**Kick-off memo: folding wooden bench for two**

Our customers have small terraces and balconies. They want a wooden bench that seats two adults, folds flat after use and goes behind a door or into a shed. We plan to sell 3,000 a year, as a mid-priced product: cost matters, but buyers also expect many years of use.

**Size and mass**
- At least 400 mm of clear seat width for each person; overall width at most 1,150 mm.
- Open depth at most 650 mm. Seat height 400 to 480 mm.
- Folded, at most 950 mm long and 120 mm thick.
- At most 8 kg, so that one person can carry it.

**Loads**
- Two sitters: 2,000 N spread over the seat, together with 400 N backwards on the backrest.
- One person standing on it: 1,000 N under one foot, anywhere on the seat, without breaking or folding it.
- It must not tip forward under 600 N placed 60 mm behind the front edge of the sitting surface, with a 20 N forward pull at seat height.
- 300 N sideways at seat height must not loosen it.

**Use**
- One person opens and folds it without tools or loose parts, with at most 50 N at the hand. It stays folded while carried.
- It stands outdoors in rain and sun, and owners will not refinish it.
- It will be tested to EN 581 for domestic outdoor seating, including the clauses on trapped fingers.

It mates with nothing else.

**Shop and suppliers**
We are a furniture maker with drying kilns, saws, planers, moulders, lathes, steam bending, CNC routers, presses, sanding and spray finishing. Regular suppliers cover sawn timber and board, stamped, cast, turned and welded metal, plastic mouldings, textiles and standard fasteners.

# The design

**What two sitters do to one side of the bench**

1. **Main dimensions.** I set the legs 1,000 mm apart over their outer faces, which leaves 909 mm between the seat rails. Using the full 1,150 mm would lengthen the slats to about 1,054 mm and raise their sag by (1,054/909)³, or 1.6 times, for room nobody asked for.

2. **Load case.** Each side takes 1,000 N on the seat and 200 N on the back. The feet touch the floor 532 mm apart, and the seat load acts 145 mm behind the front ones. The rear foot carries (1,000 × 145 + 200 × 801)/532 = 574 N. The front foot carries 508 N, plus the 183 N horizontal part of the push on the back.

**Three frames that close in one movement**

3. **Layout.** A front frame carries the backrest, a rear frame props it, and the seat turns between the front legs. A pin in each seat rail's tail slides in a groove in the rear leg, so lifting the seat's nose draws the rear legs in.
   - Crossed legs lose. They put a third bar on each side, 47 mm of width in all, and still need a sliding joint at the seat.
   - A separately hinged seat with folding stays loses. It adds bars and rivets, and takes two actions to open. Here the rail is the stay.

4. **Lean and stability.** The front legs lean back 24 degrees and the seat falls 4.5 degrees to the rear. On straight legs the seat edge would be 46 mm ahead of the front feet. About 870 N on the middle of the front slat (13 N m/0.015 m), or 290 N on its edge (13 N m/0.045 m), would then tip the bench forward. A lean of 27 degrees would bring the feet only 20 mm forward and lay the back down further. So the model keeps 24, and each front leg has a toe that bears 45 mm further forward, under that edge. The heel stands 5 mm clear of the floor, so that the bench does not rock from heel to toe. Folded, the toes stay behind the rail noses: they make the packet 17 mm longer but no thicker.

**Keeping the folded packet thin**

5. **Legs in one plane.** Front and rear legs are both 22 mm thick and lie one behind the other when folded. If the rear leg hung inside the front leg on a plain rivet, it would cross the seat rivet when folded. So the hinge sits 41 mm behind the front leg's middle, on a steel link.

6. **Link.** The hinge carries about 1,270 N, some 620 N of it along the front leg. On a plain strip held by a rivet 34 mm away, that makes 21 N m of twist. Instead, the link's foot is an arc of 50 mm radius about the hinge, bedded on the floor of a saw kerf of the same radius. The thrust goes straight into the wood, at a mean of 1,270/(80 × 3) = 5.3 MPa, and the rivet only keeps the link in place.

**Holding the seat open**

7. **Stop bar.** The rail tails press up on a 20 mm dowel between the rear legs, with (1,000 × 72 + 290 × 180)/169 = about 735 N a side. The 290 N is the upward part of the guide pin's force. The pin already carries about 870 N over 10.4 mm of engagement, so it should not be the stop as well: its groove runs 3 mm past the open position. One foot on the front slat's edge, at the slat's end, raises the stop's load to (1,000 × 218 + 170 × 180)/169 = about 1,470 N on that side.

8. **Sitting far back.** Weight more than about 30 mm behind the seat rivets tips the seat. A notch in the groove's front wall catches the pin after 12 mm, about 4 degrees of seat. The price is that the notch also catches if someone folds the bench with all feet on the floor.

**Wood that can stay wet**

9. **Material.** Teak at about 650 kg/m³ needs no finish, and the bench comes to 7.1 kg, about 6.9 kg of it wood. A hardwood of 800 kg/m³ would add 1.6 kg and break the limit. Damp teak attacks zinc, so all hardware is stainless.

10. **Slats.** Four slats of 60 × 22 mm have a section modulus of 4,210 mm³ with their 10 mm rounding.
    - One foot in mid-span gives 1,000 × 909/4/4,210 = 54 MPa, against 90 to 100 at breaking, with about 30 mm of sag.
    - Even with square corners, an 18 mm slat would reach 70 MPa and sag 49 mm.
    - Two sitters give 13 MPa.

11. **Legs and rails.** All are 40 × 22 mm. One moulded section serves the rear legs and the rails; the front legs need a wider blank for their toes.
    - Front leg at the seat rivet: two sitters give 508 × 217 + 183 × 407 = 185 N m, or 33 MPa. One foot on the front slat's edge, all of it on one toe, gives 1,000 × 217 = 217 N m, or 38 MPa.
    - Rail at the seat rivet: two sitters give 250 × (36 + 113 + 190) = 85 N m, or 19 MPa. One foot on the front slat's edge, at the slat's end, gives 1,000 × 220 = 220 N m, or 49 MPa.
    - Rear leg at the guide pin: 189 × 410 = 77 N m, or 14 MPa.

12. **Cross members.** Two equal stretchers, 42 × 16 mm, sit 96 mm up the legs. The backrest is 88 × 16 mm. Its ends are scalloped down to 62 mm, so that the shoulders land below the round tops of the legs.

**Making 3,000 a year**

- Timber is kiln dried, moulded to section and sawn to length. Few sections mean few set-ups.
- Legs and rails are CNC routed, left and right hand. The front legs are cut whole from 65 × 22 mm blanks, so that the grain of the toe runs up into the leg. Mortises have round ends for the cutter and are 18 mm deep, leaving a 4 mm floor.
- The link kerf is a plunge cut with a 100 mm saw, which gives the round floor directly.
- Slats, stretchers and backrest get round-ended tenons 17 mm long, 0.1 mm under the mortise. Their shoulders set the frame widths. The stop bar is only sawn.
- The 6,000 links a year are pierced and blanked from 3 mm strip, then tumbled.

**Bought, all stainless**

- 2 seat rivets 8 × 52 and 4 hinge rivets 6 × 27, semi-tubular.
- 4 M8 washers, 4 M6 washers and 2 M8 wave washers.
- 2 half-grooved guide pins 10 × 30.

**Closing the frames around the pins**

1. Glue the slats between the rails with waterproof polyurethane, soon after machining because teak is oily.
2. Press the guide pins into the rail tails.
3. Glue the stop bar and rear stretcher between the rear legs, with the pins caught in the grooves.
4. Glue the backrest and front stretcher between the front legs. Push in the links and set their rivets over washers.
5. Bring the front frame to the seat and rear legs, and slip the spacer washers between leg and rail.
6. Set the seat rivets over a flat and a wave washer; the 17 mm gap between the two rear slats admits the punch. Set the rear hinge rivets, and leave all pivots free to turn.
7. Brand a hand on the front slat and on the backrest, to mark the handholds for folding. The model does not have these marks yet.
8. Check both ends of travel and that all feet touch. Pack folded.

**Check against the brief**

- Seat width: met, 454 mm each.
- Overall width: met, 1,005 mm over the rivet heads.
- Open depth: met, 582 mm from rail noses to rear feet.
- Seat height: met, 426 mm at the rear slat to 454 mm at the rail noses.
- Folded size: met, 858 × 108 mm.
- Mass: met, 7.1 kg.
- 2,000 N with 400 N on the back: met by calculation, 33 MPa of bending at worst in the wood. The seat rivets carry about 1,630 N each, and I estimate that the wood around them yields at 3,200 N. To be proved by test.
- 1,000 N under one foot: forward tipping met by calculation. On the front slat's edge, 1 mm ahead of where the toes bear, the foot gives 1,000 × 0.001 = 1 N m, against 70 × 0.235 = 16 from the bench's own weight. Strength met by calculation: 54 MPa in the slat, 49 MPa in the rail, 38 MPa in the front leg and about 2,330 N on one seat rivet. Two points are to be tested: whether the catch that replaces the notches holds this load at the rear edge, and whether the link stays seated with a foot at the end of the front slat, when the hinge's thrust points about 50 degrees up from square to the front leg, at the very end of the link's arc. The link's foot cannot bed evenly there, so before that test its arc must reach further up the leg, or the link must get a second rivet.
- Forward tipping: met. The pull gives 20 × 0.44 = 8.8 N m, against 600 × 0.059 = 35 from the load and 70 × 0.235 = 16 from the bench's own weight.
- 300 N sideways: to be tested. If the stretchers alone resist it, their glue sees about 4.5 MPa, and the tenons have no pegs.
- Hand force: about 20 N by estimate with the rear feet tipped off the floor, as intended, and 70 × 0.235/0.73 = about 23 N on the backrest to tip them. The estimate leaves out damp: swelling by 1% adds 0.44 mm to the 44 mm of wood under each seat rivet, and the wave washer has 0.1 mm left. Its gap must be reworked for wet wood. Missed with all feet down, when the notches catch; the cure is under the weak spots.
- No tools or loose parts: met, as every part is glued, pressed or riveted in place.
- Staying folded: to be tested. It relies on about 1 N m of friction from the wave washers.
- Weather and EN 581: to be tested.
- Many years of use: not shown; wear of the pivots and grooves needs a test of repeated folding and sitting.
- Cost: not costed; timber, hardware and labour must be priced before release.

**Weak spots to cure**

- A hard backward push on the backrest, close to what would overturn the bench, can close the legs. A catch that closes by itself must hold both rail tails to the stop bar in place of the notches, with one hand release for the two; its strength, and the hand force with all feet down, are to be tested.
- Fingers can be pinched at the stop bar and between the legs. Rounded edges soften this but do not remove it. The hands branded on the front slat and backrest show where to hold while folding. The catch must keep both places from moving in use, with its release clear of them. Whether that satisfies EN 581 is to be tested.

**Still able to fold and pinch**

The model that follows has no such catch yet, nor the changes to the link and to the wave washer's gap, and that holds up its release.

design.py (build123d, millimetres) builds the pieces and their assembly, and ends with product, the parts list, where each made piece names the folder of its shop programs. Its other words: bodies: what moves as one, the first standing still; joins: how the copies of a body hold; joints: a tree, each at 0 in the pose drawn; holds_by: the pair that keeps a setting, or hand, or load; lifted: off the floor for this move; stops: copies that meet at the end of a range; loops: pins that close a linkage; order: each copy with the way it comes from, and how far; show: about six seconds of the product at work; set: formed after fitting; along: threaded on before the wire is fixed; seat: steadied by a rider; carries: the load of its use; yearly: how many are made in a year; spec: the ratings, loads, sizes and flows of such a product.

FILE: design.py
"""Folding teak bench: a front frame with the backrest, a rear frame and a slatted seat."""
from math import acos, asin, atan2, cos, degrees, radians, sin

from build123d import *


# Frames
WIDTH = 1000                        # over the legs
BAR_W, BAR_T, EDGE_R = 40, 22, 3    # section of legs and seat rails
BOARD_T, BOARD_R = 16, 6            # section of stretchers; the backrest is as thick
WASHER_T = 1.6                      # ISO 7089 M6 and M8
GAP = WASHER_T                      # leg to rail: one washer
FOOT_R = BAR_W / 2
LEG_SPAN = WIDTH - 2 * BAR_T
RAIL_SPAN = LEG_SPAN - 2 * (GAP + BAR_T)

# Glued joints
MORTISE_DEPTH, MOUTH = 18, 1        # round-ended, with a chamfered mouth
TENON_L, GLUE = 17, 0.1             # the room for glue comes off the tenon
SLAT_MORTISE, STRETCHER_MORTISE, BACK_MORTISE = (48, 12), (34, 10), (54, 10)    # length and width

# Legs, measured from the foot
FRONT_L, LEAN = 836, 24
STRETCHER_AT, PIVOT_AT, LINK_AT, BACK_AT = 96, 444, 648, 784
TOE_TIP, SOLE_END = 56, 38                      # the front leg's toe on the floor, ahead of the leg's own end
HEEL_AT, ANKLE_AT = 14, 140                     # its heel, clear of the floor, and where the toe leaves the leg
TOE_ROUNDS = (6, 40, 15, 200)                   # at tip, sole, heel and ankle; the toe then bears 45 ahead
REAR_L, HINGE_AT, GROOVE_FROM = 625, 610, 195
GROOVE_W, GROOVE_DEPTH, OVERRUN = 11, 12, 3     # the groove runs on past the open guide pin
NOTCH, NOTCH_FROM, NOTCH_AT = 3, 4, 12          # in its front wall, below that pin: catches a seat that tips back

# Seat rails, measured from the pivot toward the nose
NOSE, TAIL, NOSE_R, SLOPE = 248, 208, 15, 4.5
PIVOT_DROP, PIN_RISE = 8, 6                     # holes below and above the rail's middle
SADDLE, SADDLE_R = 1, 12                        # hollow in the tail's top, in which the stop bar beds
SLATS, SLAT_W, SLAT_PITCH, FIRST_SLAT = 4, 60, 77, -41
SLAT_T, SLAT_R, SLAT_SINK = 22, 10, 4

# Cross members
STRETCHER_W, STOP_D = 42, 20
STOP_L = LEG_SPAN + 2 * MORTISE_DEPTH           # a plain dowel that seats on the floors of its sockets
BACK_W, BACK_END_W, BACK_R = 88, 62, 4
SCALLOP_L, SCALLOP_R, PEAK_R = 62, 100, 15

# Hardware
PIVOT_D, PIVOT_L, HINGE_D, HINGE_L = 8, 52, 6, 27       # semi-tubular rivets before they are set
PIVOT_HEAD, HINGE_HEAD, HEAD_H = 14, 11, 2.5
RIVET_PLAY, WASHER_PLAY = 0.2, 0.4                      # of holes in wood and link, and of washers
WAVE_T, WAVE_ROOM = 0.5, 0.6                            # DIN 137 M8 wave washer, and the gap it is pressed into
PIN_D, PIN_L, PIN_HOLE, PIN_DEPTH = 10, 30, 9.8, 18     # ISO 8745 guide pin, its grooved half pressed in
HINGE_BACK, ANCHOR_BACK, STAGGER = 41, 7, 9     # hinge rivets: behind the post's middle, and apart along it
LINK_T, LINK_SLOT = 3, 3.3                      # the link, and the saw kerfs that take it
LINK_R, LINK_W = 50, 80                         # its foot: an arc about the hinge, bedded on the floor of the post's kerf
LINK_EYE, LINK_CORNER, LINK_SINK = 10, 3, 0.5   # its lug, its corners, and its foot below the post's edge
SLOT_FLOOR = 20                                 # floor of the rear leg's kerf, below its rivet
LINK_HOLES = [(0, 0), (-STAGGER, ANCHOR_BACK - HINGE_BACK)]
PIVOT_GRIP, HINGE_GRIP = 2 * BAR_T + GAP + WASHER_T + WAVE_ROOM, BAR_T + WASHER_T
HANDS = (-1, 1)                                 # left, right


def frame(point, lean, along=0, behind=0):
    """Side view of a bar that leans back: x runs up it, y behind it, and point lies at (along, behind)."""
    plane = Plane(point, x_dir=(0, sin(radians(lean)), cos(radians(lean))), z_dir=(-1, 0, 0))
    return Plane(plane.from_local_coords((-along, -behind)), plane.x_dir, plane.z_dir)


# The open bench: all feet on the floor, the rail tails against the stop bar
FRONT = frame((0, 0, FOOT_R), LEAN, along=FOOT_R)
PIVOT = FRONT.from_local_coords((PIVOT_AT, 0))
ANCHOR = FRONT.from_local_coords((LINK_AT - STAGGER, ANCHOR_BACK))
HINGE = FRONT.from_local_coords((LINK_AT, HINGE_BACK))
SPLAY = degrees(acos((HINGE.Z - FOOT_R) / (HINGE_AT - FOOT_R)))
SPREAD = LEAN + SPLAY
REAR = frame(HINGE, -SPLAY, along=HINGE_AT)
SEAT = frame(PIVOT, SLOPE - 90, behind=-PIVOT_DROP)


def on_rear_leg(height):
    """How far from its foot the rear leg passes a height above the rail's middle."""
    return (height - SEAT.to_local_coords(REAR.origin).Y) / REAR.x_dir.dot(SEAT.y_dir)


STOP_AT = on_rear_leg(BAR_W / 2 - SADDLE + (STOP_D - GLUE) / 2)
STOP_BACK = -SEAT.to_local_coords(REAR.from_local_coords((STOP_AT, 0))).X
PIN_AT = on_rear_leg(PIN_RISE)
PIN = REAR.from_local_coords((PIN_AT, 0))
PIN_BACK = -SEAT.to_local_coords(PIN).X
# Middle lines, along and behind the rear leg; the notch has a gentle way in and a 45 degree ledge
GROOVE_LINE = [(GROOVE_FROM, 0), (PIN_AT + OVERRUN, 0)]
NOTCH_LINE = [(PIN_AT - NOTCH_FROM, 0), (PIN_AT - NOTCH_AT, -NOTCH), (PIN_AT - NOTCH_AT - NOTCH, 0)]
SLAT_RISE = BAR_W / 2 - SLAT_SINK - SLAT_T / 2
SLATS_AT = [FIRST_SLAT + i * SLAT_PITCH for i in range(SLATS)]

CLOSE = SPREAD + degrees(asin((HINGE_BACK - BAR_W) / (HINGE_AT - FOOT_R)))
FOLD = 90 + LEAN - SLOPE + degrees(
    atan2(PIVOT_DROP + PIN_RISE, PIN_BACK) - asin((BAR_W + HINGE_BACK) / 2 / (PIN - PIVOT).length))


# Legs and rails lie along x, their inner face at z = 0; hand * y points to a leg's rear edge and a rail's top.
def front_leg(hand):
    top = FRONT_L - FOOT_R
    tip, sole = (FRONT.to_local_coords(Vector(0, -ahead, 0)) for ahead in (TOE_TIP, SOLE_END))
    corners = [(top, -FOOT_R), (ANKLE_AT, -FOOT_R), (tip.X, tip.Y), (sole.X, sole.Y), (HEEL_AT, FOOT_R), (top, FOOT_R)]
    points = [(along, hand * behind) for along, behind in corners]
    with BuildPart() as leg:
        with BuildSketch() as outline:
            with BuildLine():
                Polyline(*points)
                TangentArc(points[-1], points[0], tangent=(1, 0))
            make_face()
            # From the ankle down, so that the corners still to be rounded keep their places in the row
            for corner, radius in reversed(list(enumerate(TOE_ROUNDS))):
                fillet(outline.vertices().sort_by(Axis.X)[corner], radius)
        extrude(amount=-BAR_T)
        fillet(leg.faces().filter_by(Axis.Z).edges(), EDGE_R)
        with BuildSketch():
            with Locations((STRETCHER_AT, 0)):
                SlotOverall(*STRETCHER_MORTISE)
            with Locations((BACK_AT, 0)):
                SlotOverall(*BACK_MORTISE)
        extrude(amount=-MORTISE_DEPTH, mode=Mode.SUBTRACT)
        chamfer(leg.edges(Select.LAST).group_by(Axis.Z)[-1], MOUTH)
        with Locations((LINK_AT, hand * HINGE_BACK, -BAR_T / 2)):
            Cylinder(LINK_R, LINK_SLOT, mode=Mode.SUBTRACT)
        with Locations((PIVOT_AT, 0)):
            Hole((PIVOT_D + RIVET_PLAY) / 2)
        with Locations((LINK_AT - STAGGER, hand * ANCHOR_BACK)):
            Hole((HINGE_D + RIVET_PLAY) / 2)
    return leg.part


def rear_leg(hand):
    with BuildPart() as leg:
        with BuildSketch(), Locations((REAR_L / 2, 0)):
            SlotOverall(REAR_L, BAR_W)
        extrude(amount=-BAR_T)
        fillet(leg.faces().filter_by(Axis.Z).edges(), EDGE_R)
        with BuildSketch(), Locations((STRETCHER_AT, 0)):
            SlotOverall(*STRETCHER_MORTISE)
        extrude(amount=-MORTISE_DEPTH, mode=Mode.SUBTRACT)
        chamfer(leg.edges(Select.LAST).group_by(Axis.Z)[-1], MOUTH)
        with BuildSketch():
            for line in (GROOVE_LINE, NOTCH_LINE):
                points = [Vector(along, hand * behind) for along, behind in line]
                for start, end in zip(points, points[1:]):
                    SlotCenterPoint((start + end) / 2, end, GROOVE_W)
        extrude(amount=-GROOVE_DEPTH, mode=Mode.SUBTRACT)
        with Locations((STOP_AT, 0)):
            Hole(STOP_D / 2, MORTISE_DEPTH)
        with Locations((HINGE_AT, 0)):
            Hole((HINGE_D + RIVET_PLAY) / 2)
        # Slanted saw slot that swings over the link
        with Locations(Pos(HINGE_AT, 0, -BAR_T / 2) * Rot(Z=-hand * SPREAD) * Pos(-SLOT_FLOOR, 0)):
            Box(2 * BAR_W, 3 * BAR_W, LINK_SLOT, align=(Align.MIN, Align.CENTER, Align.CENTER), mode=Mode.SUBTRACT)
    return leg.part


def seat_rail(hand):
    with BuildPart() as rail:
        with BuildSketch(), Locations(((NOSE - TAIL) / 2, 0)):
            RectangleRounded(NOSE + TAIL, BAR_W, NOSE_R)
        extrude(amount=-BAR_T)
        fillet(rail.faces().filter_by(Axis.Z).edges(), EDGE_R)
        with BuildSketch(), Locations([(x, hand * SLAT_RISE) for x in SLATS_AT]):
            SlotOverall(*SLAT_MORTISE)
        extrude(amount=-MORTISE_DEPTH, mode=Mode.SUBTRACT)
        chamfer(rail.edges(Select.LAST).group_by(Axis.Z)[-1], MOUTH)
        with Locations((-STOP_BACK, hand * (BAR_W / 2 - SADDLE + SADDLE_R))):
            Hole(SADDLE_R)
        with Locations((0, -hand * PIVOT_DROP)):
            Hole((PIVOT_D + RIVET_PLAY) / 2)
        with Locations(Pos(-PIN_BACK, hand * PIN_RISE, -BAR_T) * Rot(X=180)):
            Hole(PIN_HOLE / 2, PIN_DEPTH)
    return rail.part


def tenoned_board(span, width, thickness, edge_r, mortise):
    with BuildPart() as board:
        with BuildSketch(Plane.YZ):
            RectangleRounded(width, thickness, edge_r)
        extrude(amount=span / 2, both=True)
        with BuildSketch(Plane.YZ):
            SlotOverall(*(size - GLUE for size in mortise))
        extrude(amount=span / 2 + TENON_L, both=True)
    return board.part


def backrest_outline():
    end, low = LEG_SPAN / 2, -BACK_END_W / 2
    with BuildSketch() as outline:
        with Locations((0, low)):
            Rectangle(LEG_SPAN, BACK_W, align=(Align.CENTER, Align.MIN))
        with BuildLine(mode=Mode.PRIVATE):
            scallop = RadiusArc((end, -low), (end - SCALLOP_L, low + BACK_W), SCALLOP_R).arc_center
        with Locations([(hand * scallop.X, scallop.Y) for hand in HANDS]):
            Circle(SCALLOP_R, mode=Mode.SUBTRACT)
        fillet(outline.vertices().group_by(Axis.Y)[-1], PEAK_R)
    return outline.sketch


def make_front_leg_left():
    return front_leg(-1)


def make_front_leg_right():
    return front_leg(1)


def make_rear_leg_left():
    return rear_leg(-1)


def make_rear_leg_right():
    return rear_leg(1)


def make_seat_rail_left():
    return seat_rail(-1)


def make_seat_rail_right():
    return seat_rail(1)


def make_slat():
    return tenoned_board(RAIL_SPAN, SLAT_W, SLAT_T, SLAT_R, SLAT_MORTISE)


def make_stretcher():
    return tenoned_board(LEG_SPAN, STRETCHER_W, BOARD_T, BOARD_R, STRETCHER_MORTISE)


def make_backrest():
    with BuildPart() as back:
        extrude(backrest_outline(), amount=BOARD_T / 2, both=True)
        shoulders = back.faces().filter_by(Axis.X).edges()
        fillet(back.faces().filter_by(Axis.Z).edges() - shoulders, BACK_R)
        with BuildSketch(Plane.YZ):
            SlotOverall(*(size - GLUE for size in BACK_MORTISE))
        extrude(amount=LEG_SPAN / 2 + TENON_L, both=True)
    return back.part


def make_stop_bar():
    with BuildPart() as bar:
        Cylinder((STOP_D - GLUE) / 2, STOP_L)
    return bar.part


def make_link():
    """Hinge plate: the rear leg's thrust passes through its round foot into the post, and one rivet keeps it there."""
    foot = BAR_W / 2 - LINK_SINK - HINGE_BACK
    with BuildPart() as link:
        with BuildSketch() as plate:
            Circle(LINK_R)
            with Locations((0, foot)):
                Rectangle(LINK_W, LINK_R, align=(Align.CENTER, Align.MAX), mode=Mode.INTERSECT)
            SlotCenterPoint((0, foot / 2), (0, 0), 2 * LINK_EYE)
            fillet(plate.vertices().filter_by_position(Axis.Y, 1 - LINK_R, -1), LINK_CORNER)
            with Locations(LINK_HOLES):
                Circle((HINGE_D + RIVET_PLAY) / 2, mode=Mode.SUBTRACT)
        extrude(amount=LINK_T)
    return link.part


def rivet(d, head, grip):
    """A semi-tubular rivet as set: an oval head, and a hollow tail that is rolled over."""
    bore, curl = 0.75 * d, 1.5 * d
    with BuildPart() as solid:
        with BuildSketch(Plane.XZ):
            with BuildLine():
                TangentArc((0, HEAD_H), (head / 2, 0), tangent=(1, 0))
                Polyline((head / 2, 0), (d / 2, 0), (d / 2, -grip), (curl / 2, -grip))
                TangentArc((curl / 2, -grip), (bore / 2, -grip), tangent=(0, -1))
                Polyline((bore / 2, -grip), (bore / 2, d / 4 - grip), (0, d / 2 - grip), (0, HEAD_H))
            make_face()
        revolve()
    return solid.part


def make_seat_rivet():
    return rivet(PIVOT_D, PIVOT_HEAD, PIVOT_GRIP)


def make_hinge_rivet():
    return rivet(HINGE_D, HINGE_HEAD, HINGE_GRIP)


def ring(d, thickness):
    """A washer for a shank of d, twice as wide as the shank."""
    with BuildPart() as washer:
        Cylinder(d, thickness, align=(Align.CENTER, Align.CENTER, Align.MIN))
        Hole((d + WASHER_PLAY) / 2)
    return washer.part


def make_washer():
    return ring(PIVOT_D, WASHER_T)


def make_hinge_washer():
    return ring(HINGE_D, WASHER_T)


def make_wave_washer():
    return ring(PIVOT_D, WAVE_T)


def make_guide_pin():
    with BuildPart() as pin:
        Cylinder(PIN_D / 2, PIN_L, align=(Align.CENTER, Align.CENTER, Align.MIN))
        chamfer(pin.edges().filter_by(GeomType.CIRCLE), PIN_D / 10)
    return pin.part


def side(place, hand, span):
    """A leg or rail, its inner face toward the middle."""
    return Plane(place.origin + (hand * span / 2, 0, 0), x_dir=place.x_dir, z_dir=(-hand, 0, 0)).location


def across(place, along, behind=0):
    """A cross member, its width along the side bars."""
    return Plane(place.from_local_coords((along, behind)), x_dir=(1, 0, 0), z_dir=-place.y_dir).location


def outward(point, hand, x):
    """Hardware on a pivot's line, x from the middle, its z pointing out."""
    return Plane(point + (hand * x, 0, 0), z_dir=(hand, 0, 0)).location


if __name__ == "__main__":
    slat, stretcher, link = make_slat(), make_stretcher(), make_link()
    seat_rivet, hinge_rivet, pin = make_seat_rivet(), make_hinge_rivet(), make_guide_pin()
    washer, hinge_washer, wave_washer = make_washer(), make_hinge_washer(), make_wave_washer()
    link_place = FRONT.location * Pos(LINK_AT, HINGE_BACK, -LINK_T / 2)
    assembly = Compound(children=[
        side(FRONT, -1, LEG_SPAN) * make_front_leg_left(),  # Front leg left-1
        side(FRONT, 1, LEG_SPAN) * make_front_leg_right(),  # Front leg right-1
        across(FRONT, BACK_AT) * make_backrest(),  # Backrest-1
        across(FRONT, STRETCHER_AT) * stretcher,  # Stretcher-1
        side(REAR, -1, LEG_SPAN) * make_rear_leg_left(),  # Rear leg left-1
        side(REAR, 1, LEG_SPAN) * make_rear_leg_right(),  # Rear leg right-1
        across(REAR, STRETCHER_AT) * stretcher,  # Stretcher-2
        REAR.location * Pos(STOP_AT, 0) * make_stop_bar(),  # Stop bar-1
        side(SEAT, -1, RAIL_SPAN) * make_seat_rail_left(),  # Seat rail left-1
        side(SEAT, 1, RAIL_SPAN) * make_seat_rail_right(),  # Seat rail right-1
        *[across(SEAT, x, SLAT_RISE) * slat for x in SLATS_AT],  # Slat
        *[Pos(h * (WIDTH - BAR_T) / 2, 0) * link_place * link for h in HANDS],  # Link
        *[outward(p, h, WIDTH / 2) * hinge_rivet for p in (ANCHOR, HINGE) for h in HANDS],  # Hinge rivet
        *[outward(PIVOT, h, WIDTH / 2) * seat_rivet for h in HANDS],  # Seat rivet
        *[outward(p, h, LEG_SPAN / 2 - WASHER_T) * hinge_washer for p in (ANCHOR, HINGE) for h in HANDS],  # Hinge washer
        *[outward(PIVOT, h, span / 2 - WASHER_T) * washer for span in (LEG_SPAN, RAIL_SPAN) for h in HANDS],  # Washer
        *[outward(PIVOT, h, RAIL_SPAN / 2 - WASHER_T - WAVE_T) * wave_washer for h in HANDS],  # Wave washer
        *[outward(PIN, h, RAIL_SPAN / 2 + BAR_T - PIN_DEPTH) * pin for h in HANDS],  # Guide pin
    ])

TEAK = {"material": "teak", "finish": "teak"}
STAINLESS = {"material": "stainless steel 304", "finish": "stainless steel"}
FRONT_LEGS = ["Front leg left-1", "Front leg right-1"]
REAR_LEGS = ["Rear leg left-1", "Rear leg right-1"]
RAILS = ["Seat rail left-1", "Seat rail right-1"]
SEAT_SLATS = [f"Slat-{i + 1}" for i in range(SLATS)]
LEFT, RIGHT, BELOW = [-1, 0, 0], [1, 0, 0], [0, 0, -1]

product = {
    "name": "Folding teak garden bench",
    "yearly": 3000,
    "pieces": {
        "Front leg left": {"folder": "front_leg_left", **TEAK},
        "Front leg right": {"folder": "front_leg_right", **TEAK},
        "Rear leg left": {"folder": "rear_leg_left", **TEAK},
        "Rear leg right": {"folder": "rear_leg_right", **TEAK},
        "Seat rail left": {"folder": "seat_rail_left", **TEAK},
        "Seat rail right": {"folder": "seat_rail_right", **TEAK},
        "Slat": {"folder": "slat", **TEAK},
        "Stretcher": {"folder": "stretcher", **TEAK},
        "Backrest": {"folder": "backrest", **TEAK},
        "Stop bar": {"folder": "stop_bar", **TEAK},
        "Link": {"folder": "link", **STAINLESS},
        # The rivets' heads lie outside; their tails are rolled over washers on the inner faces
        "Seat rivet": {"bought": f"semi-tubular oval-head rivet {PIVOT_D} x {PIVOT_L}", "set": True, **STAINLESS},
        "Hinge rivet": {"bought": f"semi-tubular oval-head rivet {HINGE_D} x {HINGE_L}", "set": True, **STAINLESS},
        "Washer": {"bought": f"ISO7089 M{PIVOT_D}", **STAINLESS},
        "Hinge washer": {"bought": f"ISO7089 M{HINGE_D}", **STAINLESS},
        "Wave washer": {"bought": f"DIN137 M{PIVOT_D}", **STAINLESS, "material": "stainless spring steel 301"},
        # The pin's grooves are not drawn
        "Guide pin": {"bought": f"half-length grooved pin ISO 8745 {PIN_D} x {PIN_L}", **STAINLESS},
    },
    "bodies": {
        "front frame": FRONT_LEGS,
        "rear frame": [*REAR_LEGS, "Stretcher-2", "Stop bar-1", "Hinge rivet-3", "Hinge rivet-4",
                       "Hinge washer-3", "Hinge washer-4"],
        "seat": [*RAILS, *SEAT_SLATS, "Guide pin-1", "Guide pin-2", "Washer-3", "Washer-4"],
    },
    "joins": [  # the glue is waterproof polyurethane
        *[[bar, leg, "glue"] for bar in ("Backrest-1", "Stretcher-1") for leg in FRONT_LEGS],
        *[[bar, leg, "glue"] for bar in ("Stop bar-1", "Stretcher-2") for leg in REAR_LEGS],
        *[[board, rail, "glue"] for board in SEAT_SLATS for rail in RAILS],
        ["Guide pin-1", RAILS[0], "press"], ["Guide pin-2", RAILS[1], "press"],
        *[[f"Hinge rivet-{i}", f"Hinge washer-{i}", "stake"] for i in (1, 2, 3, 4)],
        *[[f"Seat rivet-{i}", f"Wave washer-{i}", "stake"] for i in (1, 2)],
    ],
    "joints": [
        {"name": "fold", "type": "hinge", "on": "front frame", "moves": "seat", "at": PIVOT, "axis": LEFT,
         "range": [0, FOLD], "lifted": True, "holds_by": ["Wave washer-1", "Washer-3"]},
        {"name": "rear legs", "type": "hinge", "on": "front frame", "moves": "rear frame", "at": HINGE, "axis": LEFT,
         "range": [0, CLOSE], "lifted": True},
    ],
    "loops": [{"between": ["rear frame", "seat"], "type": "slot", "at": PIN, "axis": LEFT, "along": REAR.x_dir}],
    "stops": [
        *[{"joint": "fold", "at": 0, "between": [rail, "Stop bar-1"]} for rail in RAILS],
        *[{"joint": "fold", "at": FOLD, "between": list(legs)} for legs in zip(REAR_LEGS, FRONT_LEGS)],
    ],

    "order": [
        {"put": [RAILS[0]]},
        {"put": SEAT_SLATS, "from": RIGHT, "travel": 30},
        {"put": [RAILS[1]], "from": RIGHT, "travel": 30},
        {"put": ["Guide pin-1"], "from": LEFT, "travel": 30},
        {"put": ["Guide pin-2"], "from": RIGHT, "travel": 30},
        {"put": [REAR_LEGS[0]], "from": LEFT, "travel": 30},
        {"put": ["Stop bar-1", "Stretcher-2"], "path": [[25, 0, 0], [0, 150, 50]]},
        {"put": [REAR_LEGS[1]], "from": RIGHT, "travel": 30},
        {"group": "front frame", "steps": [
            {"put": [FRONT_LEGS[0]]},
            {"put": ["Backrest-1", "Stretcher-1"], "from": RIGHT, "travel": 30},
            {"put": [FRONT_LEGS[1]], "from": RIGHT, "travel": 30},
            {"put": ["Link-1", "Link-2"], "from": FRONT.y_dir, "travel": 35},
            {"put": ["Hinge washer-1"], "from": RIGHT, "travel": 30},
            {"put": ["Hinge rivet-1"], "from": LEFT, "travel": 30},
            {"put": ["Hinge washer-2"], "from": LEFT, "travel": 30},
            {"put": ["Hinge rivet-2"], "from": RIGHT, "travel": 30}]},
        {"put": ["@front frame"], "from": [0, -1, 0], "travel": 450},
        {"put": ["Washer-1", "Washer-2"], "from": BELOW, "travel": 100},
        # The gap between the two rear slats leaves room for the punch that rolls the seat rivets
        {"put": ["Washer-3", "Hinge washer-3"], "from": RIGHT, "travel": 30},
        {"put": ["Wave washer-1"], "from": RIGHT, "travel": 30},
        {"put": ["Seat rivet-1", "Hinge rivet-3"], "from": LEFT, "travel": 60},
        {"put": ["Washer-4", "Hinge washer-4"], "from": LEFT, "travel": 30},
        {"put": ["Wave washer-2"], "from": LEFT, "travel": 30},
        {"put": ["Seat rivet-2", "Hinge rivet-4"], "from": RIGHT, "travel": 60},
    ],
    "show": [{"move": {"fold": FOLD}, "seconds": 3}, {"move": {"fold": 0}, "seconds": 3}],
    "carries": [{"on": SEAT_SLATS, "newtons": 2000}],
    "spec": {"size": [1005, None, None], "grams": 7100, "use": "outdoor",
             "loads": [{"on": "Backrest-1", "newtons": 400, "way": FRONT.y_dir}]},
}
